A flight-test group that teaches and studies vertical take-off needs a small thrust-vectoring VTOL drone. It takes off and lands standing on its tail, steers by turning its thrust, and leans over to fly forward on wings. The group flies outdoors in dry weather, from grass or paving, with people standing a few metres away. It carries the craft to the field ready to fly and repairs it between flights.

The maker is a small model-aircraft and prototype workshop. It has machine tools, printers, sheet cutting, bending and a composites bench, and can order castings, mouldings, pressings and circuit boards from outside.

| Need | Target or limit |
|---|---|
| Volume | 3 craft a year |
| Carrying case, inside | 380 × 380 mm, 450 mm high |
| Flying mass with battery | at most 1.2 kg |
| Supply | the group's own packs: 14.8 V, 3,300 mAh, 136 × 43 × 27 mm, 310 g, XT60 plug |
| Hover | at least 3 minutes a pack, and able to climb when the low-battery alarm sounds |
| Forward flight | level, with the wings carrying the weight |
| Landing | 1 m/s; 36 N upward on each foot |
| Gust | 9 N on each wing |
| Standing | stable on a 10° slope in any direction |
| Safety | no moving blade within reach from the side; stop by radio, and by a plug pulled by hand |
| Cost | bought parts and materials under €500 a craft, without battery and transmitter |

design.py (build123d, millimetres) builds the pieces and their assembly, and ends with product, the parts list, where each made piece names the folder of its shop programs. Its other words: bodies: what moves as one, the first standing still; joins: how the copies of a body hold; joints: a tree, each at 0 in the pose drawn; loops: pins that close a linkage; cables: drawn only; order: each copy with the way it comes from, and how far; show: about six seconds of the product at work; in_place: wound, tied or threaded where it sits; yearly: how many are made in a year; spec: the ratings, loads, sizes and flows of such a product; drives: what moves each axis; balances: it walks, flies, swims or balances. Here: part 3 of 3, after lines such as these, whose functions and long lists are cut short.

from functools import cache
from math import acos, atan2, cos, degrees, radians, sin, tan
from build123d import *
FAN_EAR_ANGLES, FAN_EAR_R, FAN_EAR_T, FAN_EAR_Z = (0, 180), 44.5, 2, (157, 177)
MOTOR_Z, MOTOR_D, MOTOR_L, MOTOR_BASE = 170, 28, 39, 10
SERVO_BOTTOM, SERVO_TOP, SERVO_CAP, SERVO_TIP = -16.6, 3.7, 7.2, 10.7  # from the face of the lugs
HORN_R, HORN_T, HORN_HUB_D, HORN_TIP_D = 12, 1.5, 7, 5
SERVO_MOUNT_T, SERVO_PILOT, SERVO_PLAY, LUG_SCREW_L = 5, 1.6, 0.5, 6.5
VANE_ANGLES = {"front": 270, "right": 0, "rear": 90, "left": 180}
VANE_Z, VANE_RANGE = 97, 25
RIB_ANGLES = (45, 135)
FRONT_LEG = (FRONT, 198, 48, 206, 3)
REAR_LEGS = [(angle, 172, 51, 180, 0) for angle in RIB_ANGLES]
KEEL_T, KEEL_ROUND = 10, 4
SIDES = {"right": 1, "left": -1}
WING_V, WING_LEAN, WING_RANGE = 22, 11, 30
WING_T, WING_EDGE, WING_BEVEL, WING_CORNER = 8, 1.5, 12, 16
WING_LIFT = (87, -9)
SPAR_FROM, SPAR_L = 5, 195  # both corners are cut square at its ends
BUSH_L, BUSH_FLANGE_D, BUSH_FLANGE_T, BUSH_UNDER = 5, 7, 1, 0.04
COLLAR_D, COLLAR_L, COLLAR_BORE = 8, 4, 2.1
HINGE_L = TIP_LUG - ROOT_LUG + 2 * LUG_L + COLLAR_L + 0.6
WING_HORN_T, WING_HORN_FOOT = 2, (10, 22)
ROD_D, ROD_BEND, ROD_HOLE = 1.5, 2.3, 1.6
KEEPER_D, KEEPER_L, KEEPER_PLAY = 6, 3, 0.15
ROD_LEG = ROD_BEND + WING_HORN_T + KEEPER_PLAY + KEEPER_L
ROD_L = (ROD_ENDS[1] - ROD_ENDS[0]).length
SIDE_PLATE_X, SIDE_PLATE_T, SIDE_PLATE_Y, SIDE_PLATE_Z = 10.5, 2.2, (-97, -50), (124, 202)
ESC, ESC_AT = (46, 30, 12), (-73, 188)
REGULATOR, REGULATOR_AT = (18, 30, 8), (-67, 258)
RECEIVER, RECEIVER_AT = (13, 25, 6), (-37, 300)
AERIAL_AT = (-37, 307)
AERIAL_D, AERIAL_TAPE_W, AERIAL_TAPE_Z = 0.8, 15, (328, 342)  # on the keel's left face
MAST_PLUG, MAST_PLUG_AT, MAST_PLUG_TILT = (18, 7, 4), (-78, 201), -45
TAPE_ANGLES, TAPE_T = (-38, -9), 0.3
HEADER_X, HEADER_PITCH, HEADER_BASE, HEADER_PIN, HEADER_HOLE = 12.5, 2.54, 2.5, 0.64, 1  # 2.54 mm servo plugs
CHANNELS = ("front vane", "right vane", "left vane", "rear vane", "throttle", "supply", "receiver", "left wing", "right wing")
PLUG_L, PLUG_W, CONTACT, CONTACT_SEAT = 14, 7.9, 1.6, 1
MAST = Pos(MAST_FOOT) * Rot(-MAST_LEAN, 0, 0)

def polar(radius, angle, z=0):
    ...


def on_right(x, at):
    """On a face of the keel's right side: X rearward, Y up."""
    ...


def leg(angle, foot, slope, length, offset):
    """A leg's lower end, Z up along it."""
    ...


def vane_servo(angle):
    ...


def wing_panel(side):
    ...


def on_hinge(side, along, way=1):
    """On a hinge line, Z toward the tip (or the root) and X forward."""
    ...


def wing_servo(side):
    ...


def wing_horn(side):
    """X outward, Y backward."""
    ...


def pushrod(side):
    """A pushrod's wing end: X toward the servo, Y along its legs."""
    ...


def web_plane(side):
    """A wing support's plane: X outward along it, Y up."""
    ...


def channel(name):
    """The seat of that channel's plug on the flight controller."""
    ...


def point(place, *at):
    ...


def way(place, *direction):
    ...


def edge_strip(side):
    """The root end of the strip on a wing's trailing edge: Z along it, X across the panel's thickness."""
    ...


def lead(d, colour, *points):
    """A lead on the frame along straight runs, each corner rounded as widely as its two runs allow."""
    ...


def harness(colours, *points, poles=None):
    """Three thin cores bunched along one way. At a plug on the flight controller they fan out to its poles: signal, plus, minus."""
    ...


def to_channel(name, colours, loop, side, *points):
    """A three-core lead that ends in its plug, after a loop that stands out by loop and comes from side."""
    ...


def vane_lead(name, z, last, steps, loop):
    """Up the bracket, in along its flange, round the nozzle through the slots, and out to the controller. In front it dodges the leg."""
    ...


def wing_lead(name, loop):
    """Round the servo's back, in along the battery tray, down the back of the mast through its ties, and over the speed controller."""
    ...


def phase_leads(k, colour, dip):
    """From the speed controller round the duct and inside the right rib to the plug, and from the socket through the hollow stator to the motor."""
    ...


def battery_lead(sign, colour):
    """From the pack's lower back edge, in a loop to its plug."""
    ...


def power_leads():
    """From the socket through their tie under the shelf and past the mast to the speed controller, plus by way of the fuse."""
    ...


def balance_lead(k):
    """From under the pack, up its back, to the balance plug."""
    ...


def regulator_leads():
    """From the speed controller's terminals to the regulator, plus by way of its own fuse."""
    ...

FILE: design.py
def supply_lead(pole, colour):
    """6 V from the regulator to the controller's plus or minus pole."""
    start = point(on_right(KEEL_T / 2, REGULATOR_AT), 1 + 2 * pole, -REGULATOR[1] / 2, REGULATOR[2] / 2)
    end = point(channel("supply"), (pole - 1) * HEADER_PITCH, 0, PLUG_L)
    return lead(FEED_D, colour, start, start - Vector(0, 0, 7), (29, start.Y, 231), (31, start.Y + 2, 186), end + Vector(16, 0, 23), end + Vector(16, 0, 0), end)


def aerial(sign):
    """Through the keel and up its left face under the tape, then in a loop clear of the left wing."""
    y, z, (low, high) = AERIAL_AT[0] + sign * AERIAL_D / 2, AERIAL_AT[1] + sign, AERIAL_TAPE_Z
    taped = [(-(KEEL_T + AERIAL_D) / 2, y, height) for height in (low - 5, high + 5)]
    return lead(AERIAL_D, "#4a4040", (KEEL_T / 2, y, z), (-10 + sign, y, z), (-10 + sign, y, z + 9), *taped, (-10, -46, 351 + sign),
                (-31, -58, 361 + sign), (-61, -58, 351 + 1.5 * sign), (-82, -58, 326 + sign), (-92, -58, 307 + 6 * sign))


PHASE_D, MOTOR_LEAD_D, FEED_D, CORE_D, BALANCE_D = 3.4, 2.6, 1.6, 1, 1.3
RED, BLUE, BLACK, WHITE, BROWN, ORANGE = "#b3202c", "#2456b0", "black", "#d8d2c8", "#4e2c1e", "#c8742a"
SERVO_CORES, RADIO_CORES = (ORANGE, RED, BROWN), (WHITE, RED, BLACK)
mast_plug = on_right(SIDE_PLATE_X + ESC[2] + MAST_PLUG[2] / 2, MAST_PLUG_AT) * Rot(0, 0, MAST_PLUG_TILT)
receiver_out = point(on_right(KEEL_T / 2, RECEIVER_AT), 0, -RECEIVER[1] / 2, RECEIVER[2] / 2)
throttle_out = point(on_right(SIDE_PLATE_X, ESC_AT), -ESC[0] / 2, -9, ESC[2] / 2)


# The product

def copies(name, *numbers):
    return [f"{name}-{k}" for k in numbers]


def made(name, material, finish):
    return {name: {"folder": name.lower().replace(" ", "_"), "material": material, "finish": finish}}


def bought(name, what, material, finish, grams, **more):
    return {name: {"bought": what, "material": material, "finish": finish, "grams": grams, **more}}


def tapped(d, pitch, start, end):
    return {"male": False, "d": d, "pitch": pitch, "from": start, "to": end}


def put(what, direction, travel):
    return {"put": [what] if isinstance(what, str) else what, "from": tuple(direction), "travel": travel}


def put_by(what, *moves):
    return {"put": [what], "path": [tuple(move) for move in moves]}


def group(name, first, *steps):
    return {"group": name, "steps": [{"put": [first] if isinstance(first, str) else first}, *steps]}


def lug_screws(k, place):
    return put(copies("Lug screw", 2 * k - 1, 2 * k), way(place, 0, 0, -1), 25)


def vane_steps(k, angle):
    """Vane and servo each come in from the frame's open side; the centred servo is then pushed into the horn."""
    outward, aside = polar(1, angle), polar(1, angle - 90)
    return [group(f"vane {k}", f"Vane-{k}", put(f"Vane pin-{k}", -outward, 25), put(f"Servo horn-{k}", outward, 10)), put_by(f"@vane {k}", outward * 4.2, aside * 13, DOWN * 45),
            {"put": [f"Servo case-{k}", f"Servo output-{k}"], "path": [tuple(outward * 3.5), tuple(aside * 20)]}, lug_screws(k, vane_servo(angle))]


def wing_steps(k, name, side):
    """The horn is screwed on the centred servo. The wing is laid between its lugs and pinned by the hinge rod; the pushrod goes through both horns into its keepers."""
    along, ahead, outward, n = way(on_hinge(side, 0), 0, 0, 1), way(wing_panel(side), 0, 0, 1), way(wing_horn(side), 1, 0, 0), 4 + k
    return [group(f"{name} servo", [f"Servo case-{n}", f"Servo output-{n}"], put(f"Servo horn-{n}", -along, 10), put(f"Horn screw-{k}", -along, 12)),
            put(f"@{name} servo", along, 30), lug_screws(n, wing_servo(side)),
            group(f"{name} wing", f"{name.title()} wing-1", put(f"Edge strip-{k}", way(edge_strip(side), 0, -1, 0), 10), put(f"Spar-{k}", -ahead, 15),
                  put(f"Bush-{2 * k - 1}", -along, 10), put(f"Bush-{2 * k}", along, 10), put(f"Wing horn-{k}", -ahead, 15)),
            put(f"@{name} wing", ahead, 40), put(f"Hinge rod-{k}", along, HINGE_L + 10), put_by(f"Collar-{k}", -along * (COLLAR_L + 1), ahead * 20), put(f"Collar screw-{k}", ahead, 10),
            put(f"Keeper-{2 * k}", outward, 25), put_by(f"Pushrod-{k}", -along * (ROD_LEG - ROD_BEND + 1), outward * 25), put_by(f"Keeper-{2 * k - 1}", along * (KEEPER_L + 1), outward * 20),
            put(copies("Keeper screw", 2 * k - 1, 2 * k), outward, 10)]


def support_steps(k, name, side):
    along = way(web_plane(side), 1, 0, 0)
    return [put(f"Web bracket-{k}", polar(1, RIB_ANGLES[k - 1]), 15),
            group(f"support {k}", f"Web-{k}", put(f"Web rod-{2 * k - 1}", DOWN, 15), put(f"Web rod-{2 * k}", UP, 15), put(f"{name.title()} web tip-1", along, 25)),
            put(f"@support {k}", along, 20)]


UP, DOWN, RIGHT, LEFT, BACK, FORWARD = Vector(0, 0, 1), Vector(0, 0, -1), Vector(1, 0, 0), Vector(-1, 0, 0), Vector(0, 1, 0), Vector(0, -1, 0)
UP_MAST = way(MAST, 0, 0, 1)
YELLOW, DARK, GREY = "#d6b81e plastic", "black plastic", "#9aa3ad plastic"
FAN = "70 mm ducted fan unit, moulded in glass-filled nylon, dynamically balanced with its brushless motor 2839, 3300 rpm per volt, 14.8 V 60 A"
SERVO = "metal-gear micro servo 12 g, 6 V 0.7 A, 0.2 N m, 60 degrees in 0.1 s"
HEADER, PLUG, POLES = "pin header 3 x 9, 2.54 mm", "keyed three-pole servo plug, 2.54 mm", range(1, 3 * len(CHANNELS) + 1)
FAN_ROTOR = ["Motor bell-1", "Shaft adapter-1", *copies("Adapter screw", 1, 2), "Rotor-1", "Spinner-1", "Spinner washer-1", "Spinner screw-1"]
FAN_PARTS = ["Duct-1", "Motor stator-1", *copies("Motor coil", *range(1, 10)), *copies("Motor bearing", 1, 2), *copies("Motor screw", 1, 2, 3, 4), *FAN_ROTOR]
SERVO_DRIVE = {"rated": 0.1, "peak": 0.2, "speed": 600, "brake": False}
# The same servo through its 12 and the wing's 22 mm arm. 9 N of lift, 17 mm from the hinge line, and the bushes' friction ask 0.165 N m;
# stalled, the panel's pressure and its weight lie within 6 mm of that line
WING_DRIVE = {"rated": 0.18, "peak": 0.36, "speed": 280, "brake": False}
VANES = list(enumerate(VANE_ANGLES.items(), 1))
WINGS = list(enumerate(SIDES.items(), 1))
steer = lambda *angles: {f"{name} vane": angle * VANE_RANGE for name, angle in zip(VANE_ANGLES, angles)}
set_wings = lambda *angles: {f"{name} wing": angle * WING_RANGE for name, angle in zip(SIDES, angles)}

product = {
    "name": "Thrust-vectoring VTOL drone",
    "yearly": 3,
    "balances": True,
    "pieces": {
        **made("Inlet lip", "PA12", DARK),
        **made("Lower ring", "plywood", "black paint"),
        **made("Upper ring", "plywood", "black paint"),
        **made("Rear rib", "plywood", "black paint"),
        **made("Battery tray", "plywood", "black paint"),
        **made("Battery shelf", "plywood", "black paint"),
        **made("Vane carrier", "PA12", DARK),
        **made("Vane", "PA12", DARK),
        **made("Mast foot", "PA12", DARK),
        **made("Socket holder", "PA12", DARK),
        **made("Keel", "foam", DARK),
        **made("Nose strip", "foam", YELLOW),
        **made("Big fin", "foam", YELLOW),
        **made("Foot fin", "foam", YELLOW),
        **made("Web", "foam", DARK),
        **made("Web bracket", "PA12", DARK),
        **made("Right web tip", "PA12", DARK),
        **made("Left web tip", "PA12", DARK),
        **made("Wing carrier", "PA12", GREY),
        **made("Right wing", "foam", YELLOW),
        **made("Left wing", "foam", YELLOW),
        **made("Wing horn", "PA12", DARK),
        **made("Hinge rod", "stainless steel 304", "steel"),
        **made("Bush", "PA6", "white plastic"),
        **made("Collar", "aluminium 6061-T6", "aluminium"),
        **made("Pushrod", "spring steel", "steel"),
        **made("Controller board", "FR4", "green plastic"),
        **made("Controller base", "PA12", DARK),
        **made("Controller lid", "PA12", DARK),
        **made("Controller pad", "foam", "dark grey plastic"),
        **bought("Duct", FAN, "PA6-GF30", DARK, 26),
        **bought("Rotor", FAN, "PA6-GF30", DARK, 12),
        **bought("Spinner", FAN, "PA6-GF30", DARK, 3),
        **bought("Spinner screw", FAN, "steel", "blackened steel", 1),
        **bought("Spinner washer", FAN, "steel", "steel", 0.1),
        **bought("Shaft adapter", FAN, "brass", "brass", 9.6),
        **bought("Adapter screw", FAN, "steel", "blackened steel", 0.15),
        **bought("Motor screw", FAN, "steel", "blackened steel", 0.8),
        **bought("Motor stator", FAN, "steel", "#2a3f8f paint", 41),
        **bought("Motor coil", FAN, "copper", "copper", 2),
        **bought("Motor bearing", FAN, "steel", "steel", 1),
        **bought("Motor bell", FAN, "steel", "blackened steel", 39),
        **bought("Servo case", SERVO, "plastic", "#1c3f8c plastic", 10.5),
        **bought("Servo output", SERVO, "brass", "brass", 1.5, threads=[tapped(2, 0.4, (0, 0, SERVO_TIP), (0, 0, SERVO_TIP - 5))]),
        **bought("Servo horn", "single-arm horn, 15-tooth spline", "nylon", "white plastic", 0.3),
        **bought("Mast", "square carbon tube 8 x 8 x 235, bore 6.5", "carbon fibre", "#3a3d42 plastic", 11),
        **bought("Spar", "carbon tube 6 x 5 x 195", "carbon fibre", DARK, 2.6),
        **bought("Edge strip", "carbon strip 1.5 x 2.5 x 130", "carbon fibre", DARK, 0.8),
        **bought("Front leg", "carbon tube 5 x 3 x 206", "carbon fibre", DARK, 4),
        **bought("Rear leg", "carbon tube 5 x 3 x 180", "carbon fibre", DARK, 3.5),
        **bought("Web rod", "carbon rod 3 x 99", "carbon fibre", DARK, 1.1),
        **bought("Keeper", "wheel collar for 1.5 mm wire, 6 x 3", "brass", "brass", 0.6, threads=[tapped(2, 0.4, (KEEPER_D / 2, 0, KEEPER_L / 2), (0, 0, KEEPER_L / 2))]),
        **bought("Battery", "lithium polymer battery 4S 14.8 V 3300 mAh 30C", "plastic", "#23252b plastic", 310),
        **bought("Cell alarm", "lithium cell monitor on the balance lead, set to sound under 3.5 V a cell", "plastic", DARK, 9),
        **bought("Balance plug", "JST XH connector, five poles, 2.5 mm", "nylon", "white plastic", 0.4),
        **bought("Fuse", "solder-in fuse 32 V 60 A, slow, sleeved", "plastic", DARK, 3),
        **bought("Branch fuse", "solder-in fuse 32 V 5 A, sleeved", "plastic", DARK, 0.5),
        **bought("Battery strap", "hook-and-loop strap 14 x 200", "fabric", "black fabric", 2),
        **bought("Battery socket", "XT60 panel-mount connector, male, 60 A", "nylon", "#d98a12 plastic", 4),
        **bought("Battery plug", "XT60 connector, female, 60 A", "nylon", "#d98a12 plastic", 3.5),
        **bought("Motor socket", "MR60 three-pole connector, male, 60 A", "nylon", "#1a1f38 plastic", 4.5),
        **bought("Motor plug", "MR60 three-pole connector, female, 60 A", "nylon", "#1a1f38 plastic", 4.5),
        **bought("Speed controller", "brushless speed controller 14.8 V 80 A, no regulator of its own, with low-voltage and overheat cut-off", "plastic", "#174a94 plastic", 48),
        **bought("Regulator", "switching regulator 14.8 V to 6 V 5 A", "plastic", DARK, 12),
        **bought("Receiver", "2.4 GHz radio receiver 6 V 0.1 A with failsafe and serial output at 115200 baud, not inverted", "plastic", "#9a7420 plastic", 5),
        **bought("Mast plug", "three-pole latching inline connector, mated", "nylon", "white plastic", 1),
        **bought("Servo header", HEADER, "nylon", DARK, 0.5),
        **bought("Header pin", HEADER, "brass", "brass", 0.04),
        **bought("Servo plug", PLUG, "nylon", DARK, 0.2),
        **bought("Plug contact", PLUG, "phosphor bronze", "brass", 0.1),
        **bought("Cable tie", "cable tie 2.5 x 100", "nylon", "#77737c plastic", 0.2),
        **bought("Power lead tie", "cable tie 2.5 x 80", "nylon", DARK, 0.2),
        **bought("Lead tape", "silver cloth tape 25 x 20", "plastic", "#8f9096 plastic", 0.2),
        **bought("Aerial tape", "black cloth tape 15 x 14", "plastic", DARK, 0.1),
        **bought("Lug screw", "socket-head thread-forming servo screw 2 x 6.5", "steel", "blackened steel", 0.2,
                 threads=[{"male": True, "d": 2, "pitch": -0.8, "from": (0, 0, 0), "to": (0, 0, -LUG_SCREW_L)}]),
        "Vane pin": {"bought": "ISO2338 2x20"},
        # Collar, keeper and horn screws go in with medium threadlocker
        "Collar screw": {"bought": "ISO4026 M2x3"},
        "Keeper screw": {"bought": "ISO4026 M2x3"},
        "Horn screw": {"bought": "ISO7045 M2x5"},
        "Fan screw": {"bought": "TAPPING 2.5x12"},
        "Ear screw": {"bought": "TAPPING 2.5x8"},
        "Socket screw": {"bought": "TAPPING 2x8"},
        "Lid screw": {"bought": "TAPPING 2x8"},
    },
    "bodies": {
        "frame": ["Duct-1"],
        "fan rotor": FAN_ROTOR,
        **{f"{name} vane": [f"{piece}-{k}" for piece in ("Vane", "Vane pin", "Servo output", "Servo horn")] for k, (name, _) in VANES},
        **{f"{name} wing": [f"{name.title()} wing-1", f"Wing horn-{k}", f"Spar-{k}", f"Edge strip-{k}", *copies("Bush", 2 * k - 1, 2 * k)] for k, (name, _) in WINGS},
        **{f"{name} servo arm": [f"Servo output-{4 + k}", f"Servo horn-{4 + k}", f"Horn screw-{k}"] for k, (name, _) in WINGS},
        **{f"{name} pushrod": [f"Pushrod-{k}", *copies("Keeper", 2 * k - 1, 2 * k), *copies("Keeper screw", 2 * k - 1, 2 * k)] for k, (name, _) in WINGS},
    },
    "joins": [
        *[[a, b, "glue"] for a, b in (
            ("Inlet lip-1", "Upper ring-1"), ("Mast foot-1", "Lower ring-1"), ("Mast foot-1", "Upper ring-1"), ("Mast-1", "Mast foot-1"), ("Wing carrier-1", "Mast-1"),
            ("Battery tray-1", "Wing carrier-1"), ("Battery shelf-1", "Battery tray-1"), ("Socket holder-1", "Rear rib-2"),
            ("Keel-1", "Mast-1"), ("Keel-1", "Mast foot-1"), ("Nose strip-1", "Wing carrier-1"), ("Nose strip-1", "Keel-1"), ("Big fin-1", "Keel-1"),
            ("Big fin-1", "Front leg-1"), ("Front leg-1", "Mast foot-1"), ("Lead tape-1", "Vane carrier-1"), ("Aerial tape-1", "Keel-1"))],
        # These stick on double-sided tape, and peel off to be changed
        *[[a, b, "glue"] for a, b in (
            ("Speed controller-1", "Mast foot-1"), ("Regulator-1", "Keel-1"), ("Receiver-1", "Keel-1"), ("Fuse-1", "Keel-1"), ("Branch fuse-1", "Keel-1"),
            ("Controller pad-1", "Mast foot-1"), ("Controller base-1", "Controller pad-1"), ("Cell alarm-1", "Battery-1"), ("Mast plug-1", "Speed controller-1"))],
        *[[f"Rear rib-{k}", other, "glue"] for k in (1, 2) for other in ("Lower ring-1", "Upper ring-1", "Battery shelf-1", "Wing carrier-1", f"Web bracket-{k}")],
        *[[f"Rear leg-{k}", other, "glue"] for k in (1, 2) for other in ("Vane carrier-1", f"Foot fin-{k}")],
        *[[f"Web-{k}", f"Web bracket-{k}", "glue"] for k in (1, 2)],
        *[[rod, other, "glue"] for k, (name, _) in WINGS for rod in copies("Web rod", 2 * k - 1, 2 * k) for other in (f"Web-{k}", f"Web bracket-{k}", f"{name.title()} web tip-1")],
        *[[f"{piece}-{k}", f"{name.title()} wing-1", "glue"] for k, (name, _) in WINGS for piece in ("Spar", "Wing horn", "Edge strip")],
        *[[other, f"Spar-{k}", "glue"] for k, _ in WINGS for other in (f"Wing horn-{k}", *copies("Bush", 2 * k - 1, 2 * k))],
        *[[f"{piece}-{k}", f"Vane-{k}", "glue"] for k, _ in VANES for piece in ("Vane pin", "Servo horn")],
        *[[f"Servo horn-{k}", f"Servo output-{k}", "press"] for k, _ in VANES],  # on the spline; the hub keeps the vane from sliding off
        *[[f"Header pin-{k}", "Controller board-1", "solder"] for k in POLES],
        *[[f"Battery strap-{k}", other, "tie"] for k in (1, 2) for other in ("Battery-1", "Battery tray-1")],
        *[[f"Cable tie-{k}", "Mast-1", "tie"] for k in (1, 2)], ["Power lead tie-1", "Battery shelf-1", "tie"],
        # Sprung contacts, plugged and pulled by hand
        *[[f"Plug contact-{k}", f"Header pin-{k}", "press"] for k in POLES],
        ["Battery plug-1", "Battery socket-1", "press"], ["Balance plug-1", "Cell alarm-1", "press"], ["Motor plug-1", "Motor socket-1", "press"],
    ],
    "joints": [
        {"name": "fan", "type": "hinge", "on": "frame", "moves": "fan rotor", "at": (0, 0, MOTOR_Z), "axis": tuple(UP)},
        *[{"name": f"{name} vane", "type": "hinge", "on": "frame", "moves": f"{name} vane", "at": tuple(point(vane_servo(angle))), "axis": tuple(polar(1, angle)),
           "range": [-VANE_RANGE, VANE_RANGE]} for _, (name, angle) in VANES],
        # A positive angle tips a wing's leading edge forward; on the swept hinge line, 30 degrees change its incidence by 19
        *[{"name": f"{name} wing", "type": "hinge", "on": "frame", "moves": f"{name} wing", "at": tuple(point(on_hinge(side, SPAR_FROM + BUSH_L / 2))),
           "axis": tuple(way(on_hinge(side, 0), 0, 0, side)), "range": [-WING_RANGE, WING_RANGE]} for _, (name, side) in WINGS],
        # The linkage, not a stop, ends the travel of servo arms (126 degrees in all) and pushrods
        *[{"name": f"{name} servo", "type": "hinge", "on": "frame", "moves": f"{name} servo arm", "at": tuple(point(wing_servo(side))),
           "axis": tuple(way(on_hinge(side, 0), 0, 0, side))} for _, (name, side) in WINGS],
        *[{"name": f"{name} pushrod", "type": "hinge", "on": f"{name} wing", "moves": f"{name} pushrod", "at": tuple(point(pushrod(side), 0, ROD_BEND + WING_HORN_T / 2, 0)),
           "axis": tuple(way(on_hinge(side, 0), 0, 0, side))} for _, (name, side) in WINGS],
    ],
    "loops": [{"between": [f"{name} pushrod", f"{name} servo arm"], "at": tuple(point(pushrod(side), ROD_L, ROD_BEND + HORN_T / 2, 0)),
               "axis": tuple(way(on_hinge(side, 0), 0, 0, side))} for _, (name, side) in WINGS],

    "drives": [
        # 3300 rpm per volt is 2.9 mN m an ampere: 50 A steady, 60 A at most. The rotor takes 0.15 N m and gives 13 N at 41,000 rpm, and hovers at 35,000 rpm and 40 A.
        {"joint": "fan", "by": ["Motor stator-1", "Motor bell-1"], "rated": 0.14, "peak": 0.17, "speed": 248000, "brake": False},
        *[{"joint": f"{name} vane", "by": [f"Servo case-{k}", f"Servo output-{k}"], **SERVO_DRIVE} for k, (name, _) in VANES],
        # Each servo turns its arm and works the wing through the pushrod; it is rated here at the wing
        *[{"joint": f"{name} wing", "by": [f"Servo case-{4 + k}", f"Servo output-{4 + k}"], **WING_DRIVE} for k, (name, _) in WINGS],
    ],
    # Rails
    #   14.8 V, 60 A peak: battery - XT60 - 12 AWG pair, 60 A fuse in plus - speed controller. On a full pack the throttle's end point holds the current there.
    #   14.8 V, 2.6 A peak: the speed controller's terminals - 22 AWG pair, 5 A fuse in plus - regulator.
    #   6 V, 5 A: regulator - "supply" plug - the controller's copper rails - six servos and the receiver: 1.3 A in flight, 4.3 A for the moment that all six stall.
    #   3.3 V, 20 mA: the controller's own regulator, behind a diode that rides out the servos' short dips, for its processor and its gyro with accelerometer.
    #   The pack has no switch-off of its own, which would drop the craft: the cell alarm warns, then the speed controller throttles back.
    #   It is charged off the craft, by its XT60 and balance plugs.
    # Drivers and inputs
    #   Fan motor: speed controller, 80 A, by three 14 AWG phase leads, the MR60 plug and the motor's own leads; throttle by the "throttle" plug.
    #   The MR60 socket stays on the motor's leads and comes out with the fan.
    #   Vane and wing servos: driver and potentiometer are in each case; one three-wire lead each, to the plug of its name.
    #   Receiver: two aerials; a three-wire lead by the mast plug, which is taped on the speed controller, to the "receiver" plug.
    #   Loading, tuning and logging: a USB serial lead in the port under the lid's window, which also feeds the processor while the battery is off.
    #   Stop: the transmitter's arming switch and the receiver's failsafe cut the throttle; pulling the XT60, behind the ribs, cuts everything.
    "cables": [
        battery_lead(1, RED), battery_lead(-1, BLACK), *power_leads(), *map(balance_lead, range(5)),
        *phase_leads(0, BLUE, 171), *phase_leads(1, RED, 166), *phase_leads(2, BLACK, 162),
        *regulator_leads(), supply_lead(1, RED), supply_lead(2, BLACK),
        *harness(RADIO_CORES, receiver_out, receiver_out - Vector(0, 0, 8), (9, -53, 262), (17, -55, 242), (23, -92, 236), point(mast_plug, -19, 0, 0), point(mast_plug, -MAST_PLUG[0] / 2, 0, 0)),
        *to_channel("receiver", RADIO_CORES, 13, (0, 0, 19), point(mast_plug, MAST_PLUG[0] / 2, 0, 0), point(mast_plug, 20, 0, 4)),
        *to_channel("throttle", RADIO_CORES, 19, (0, -12, -3), throttle_out, throttle_out + Vector(0, -9, 0), (11, -112, 122), (18, -92, 106), (40, -76, 120)),
        *vane_lead("front", 136, 300, 2, 7), *vane_lead("right", 136.3, -44, 2, 9),
        *vane_lead("left", 139.5, 300, 6, 11), *vane_lead("rear", 139.5, -44, 6, 13),
        *wing_lead("right", 7), *wing_lead("left", 10),
        aerial(1), aerial(-1),
    ],
    "order": [
        {"put": ["Mast foot-1"]},
        put("Lower ring-1", BACK, 30), put("Upper ring-1", BACK, 30), put("Inlet lip-1", UP, 25),
        # The frame goes together dry: the square mast and the ribs true it, and thin glue is then run into the joints
        put("Mast-1", UP_MAST, 45), put("Wing carrier-1", UP_MAST, 90),
        group("battery box", "Battery shelf-1", put("Battery tray-1", UP, 15)), put("@battery box", BACK, 20),
        *[put(f"Rear rib-{k}", polar(1, angle), 20) for k, angle in enumerate(RIB_ANGLES, 1)],
        put("Socket holder-1", -polar(1, RIB_ANGLES[1]), 15),
        *[step for k, (name, side) in WINGS for step in support_steps(k, name, side)],
        {"put": copies("Cable tie", 1, 2), "in_place": "tied"},
        put("Keel-1", FORWARD, 60), put("Nose strip-1", FORWARD, 30),
        put("Front leg-1", way(leg(*FRONT_LEG), 0, 0, -1), 30), put("Big fin-1", LEFT, 20),
        # Fan, vanes and their servos are built on the vane carrier, where a straight driver reaches every screw.
        # It comes out again below once its leads are unplugged and its four screws undone, the front ones with the wings tipped forward
        group("power pod", "Vane carrier-1",
              *[step for k, (_, angle) in VANES for step in vane_steps(k, angle)],
              put(FAN_PARTS, UP, 50), *[put(copies("Ear screw", 2 * k - 1, 2 * k), polar(1, angle - 90), 15) for k, angle in enumerate(FAN_EAR_ANGLES, 1)], put("Motor socket-1", BACK, 15),
              *[step for k, spec in enumerate(REAR_LEGS, 1) for step in (group(f"leg {k}", f"Rear leg-{k}", put(f"Foot fin-{k}", DOWN, 15)), put(f"@leg {k}", way(leg(*spec), 0, 0, -1), 30))],
              put("Lead tape-1", polar(1, sum(TAPE_ANGLES) / 2), 15)),
        put("@power pod", DOWN, 210), put(copies("Fan screw", 1, 2, 3, 4), UP, 45),
        *[step for k, (name, side) in WINGS for step in wing_steps(k, name, side)],
        put("Motor plug-1", BACK, 15), put("Battery socket-1", BACK, 25), put(copies("Socket screw", 1, 2), BACK, 15),
        put("Speed controller-1", RIGHT, 25), put(["Regulator-1", "Receiver-1", "Fuse-1", "Branch fuse-1"], (1, -1, 0), 20), put("Mast plug-1", RIGHT, 15),
        {"put": ["Power lead tie-1"], "in_place": "tied"}, put("Aerial tape-1", LEFT, 8),
        group("board", "Controller board-1", put(["Servo header-1", *copies("Header pin", *POLES)], RIGHT, 10)),
        group("controller", "Controller base-1", put("@board", RIGHT, 15), put("Controller lid-1", RIGHT, 15), put(copies("Lid screw", 1, 2, 3, 4), RIGHT, 15)),
        put("Controller pad-1", RIGHT, 20), put("@controller", RIGHT, 25),
        *[put([f"Servo plug-{k}", *copies("Plug contact", 3 * k - 2, 3 * k - 1, 3 * k)], RIGHT, 15) for k in range(1, len(CHANNELS) + 1)],
        put("Battery-1", BACK, 50), {"put": copies("Battery strap", 1, 2), "in_place": "tied"},
        put("Cell alarm-1", BACK, 15), put("Balance plug-1", DOWN, 10), put("Battery plug-1", BACK, 15),
    ],
    "show": [
        {"move": {"fan": 540, **steer(0, 1, 0, -1)}, "seconds": 0.9},
        {"move": {"fan": 1440, **steer(1, 0, -1, 0)}, "seconds": 0.9},
        {"move": {"fan": 2340, **steer(-1, -1, -1, -1)}, "seconds": 0.9},
        {"move": {"fan": 3420, **steer(0, -1, 0, 1), **set_wings(1, 1)}, "seconds": 1.1},
        {"move": {"fan": 4500, **steer(1, 1, 1, 1), **set_wings(-1, 1)}, "seconds": 1},
        {"move": {"fan": 5400, **steer(0, 0, 0, 0), **set_wings(1, -1)}, "seconds": 0.9},
        {"move": {"fan": 6120, **set_wings(0, 0)}, "seconds": 0.7},
    ],
    "spec": {
        "grams": 860,
        "volts": 14.8,
        "loads": [
            *[{"on": copy, "newtons": 36, "way": tuple(UP), "at": tuple(point(leg(*spec)))} for copy, spec in zip(("Front leg-1", *copies("Rear leg", 1, 2)), (FRONT_LEG, *REAR_LEGS))],
            *[{"on": f"{name.title()} wing-1", "newtons": 9, "way": tuple(way(wing_panel(side), 0, 0, -1)), "at": tuple(point(wing_panel(side), side * WING_LIFT[0], WING_LIFT[1], WING_T / 2))}
              for _, (name, side) in WINGS],
        ],
    },
}
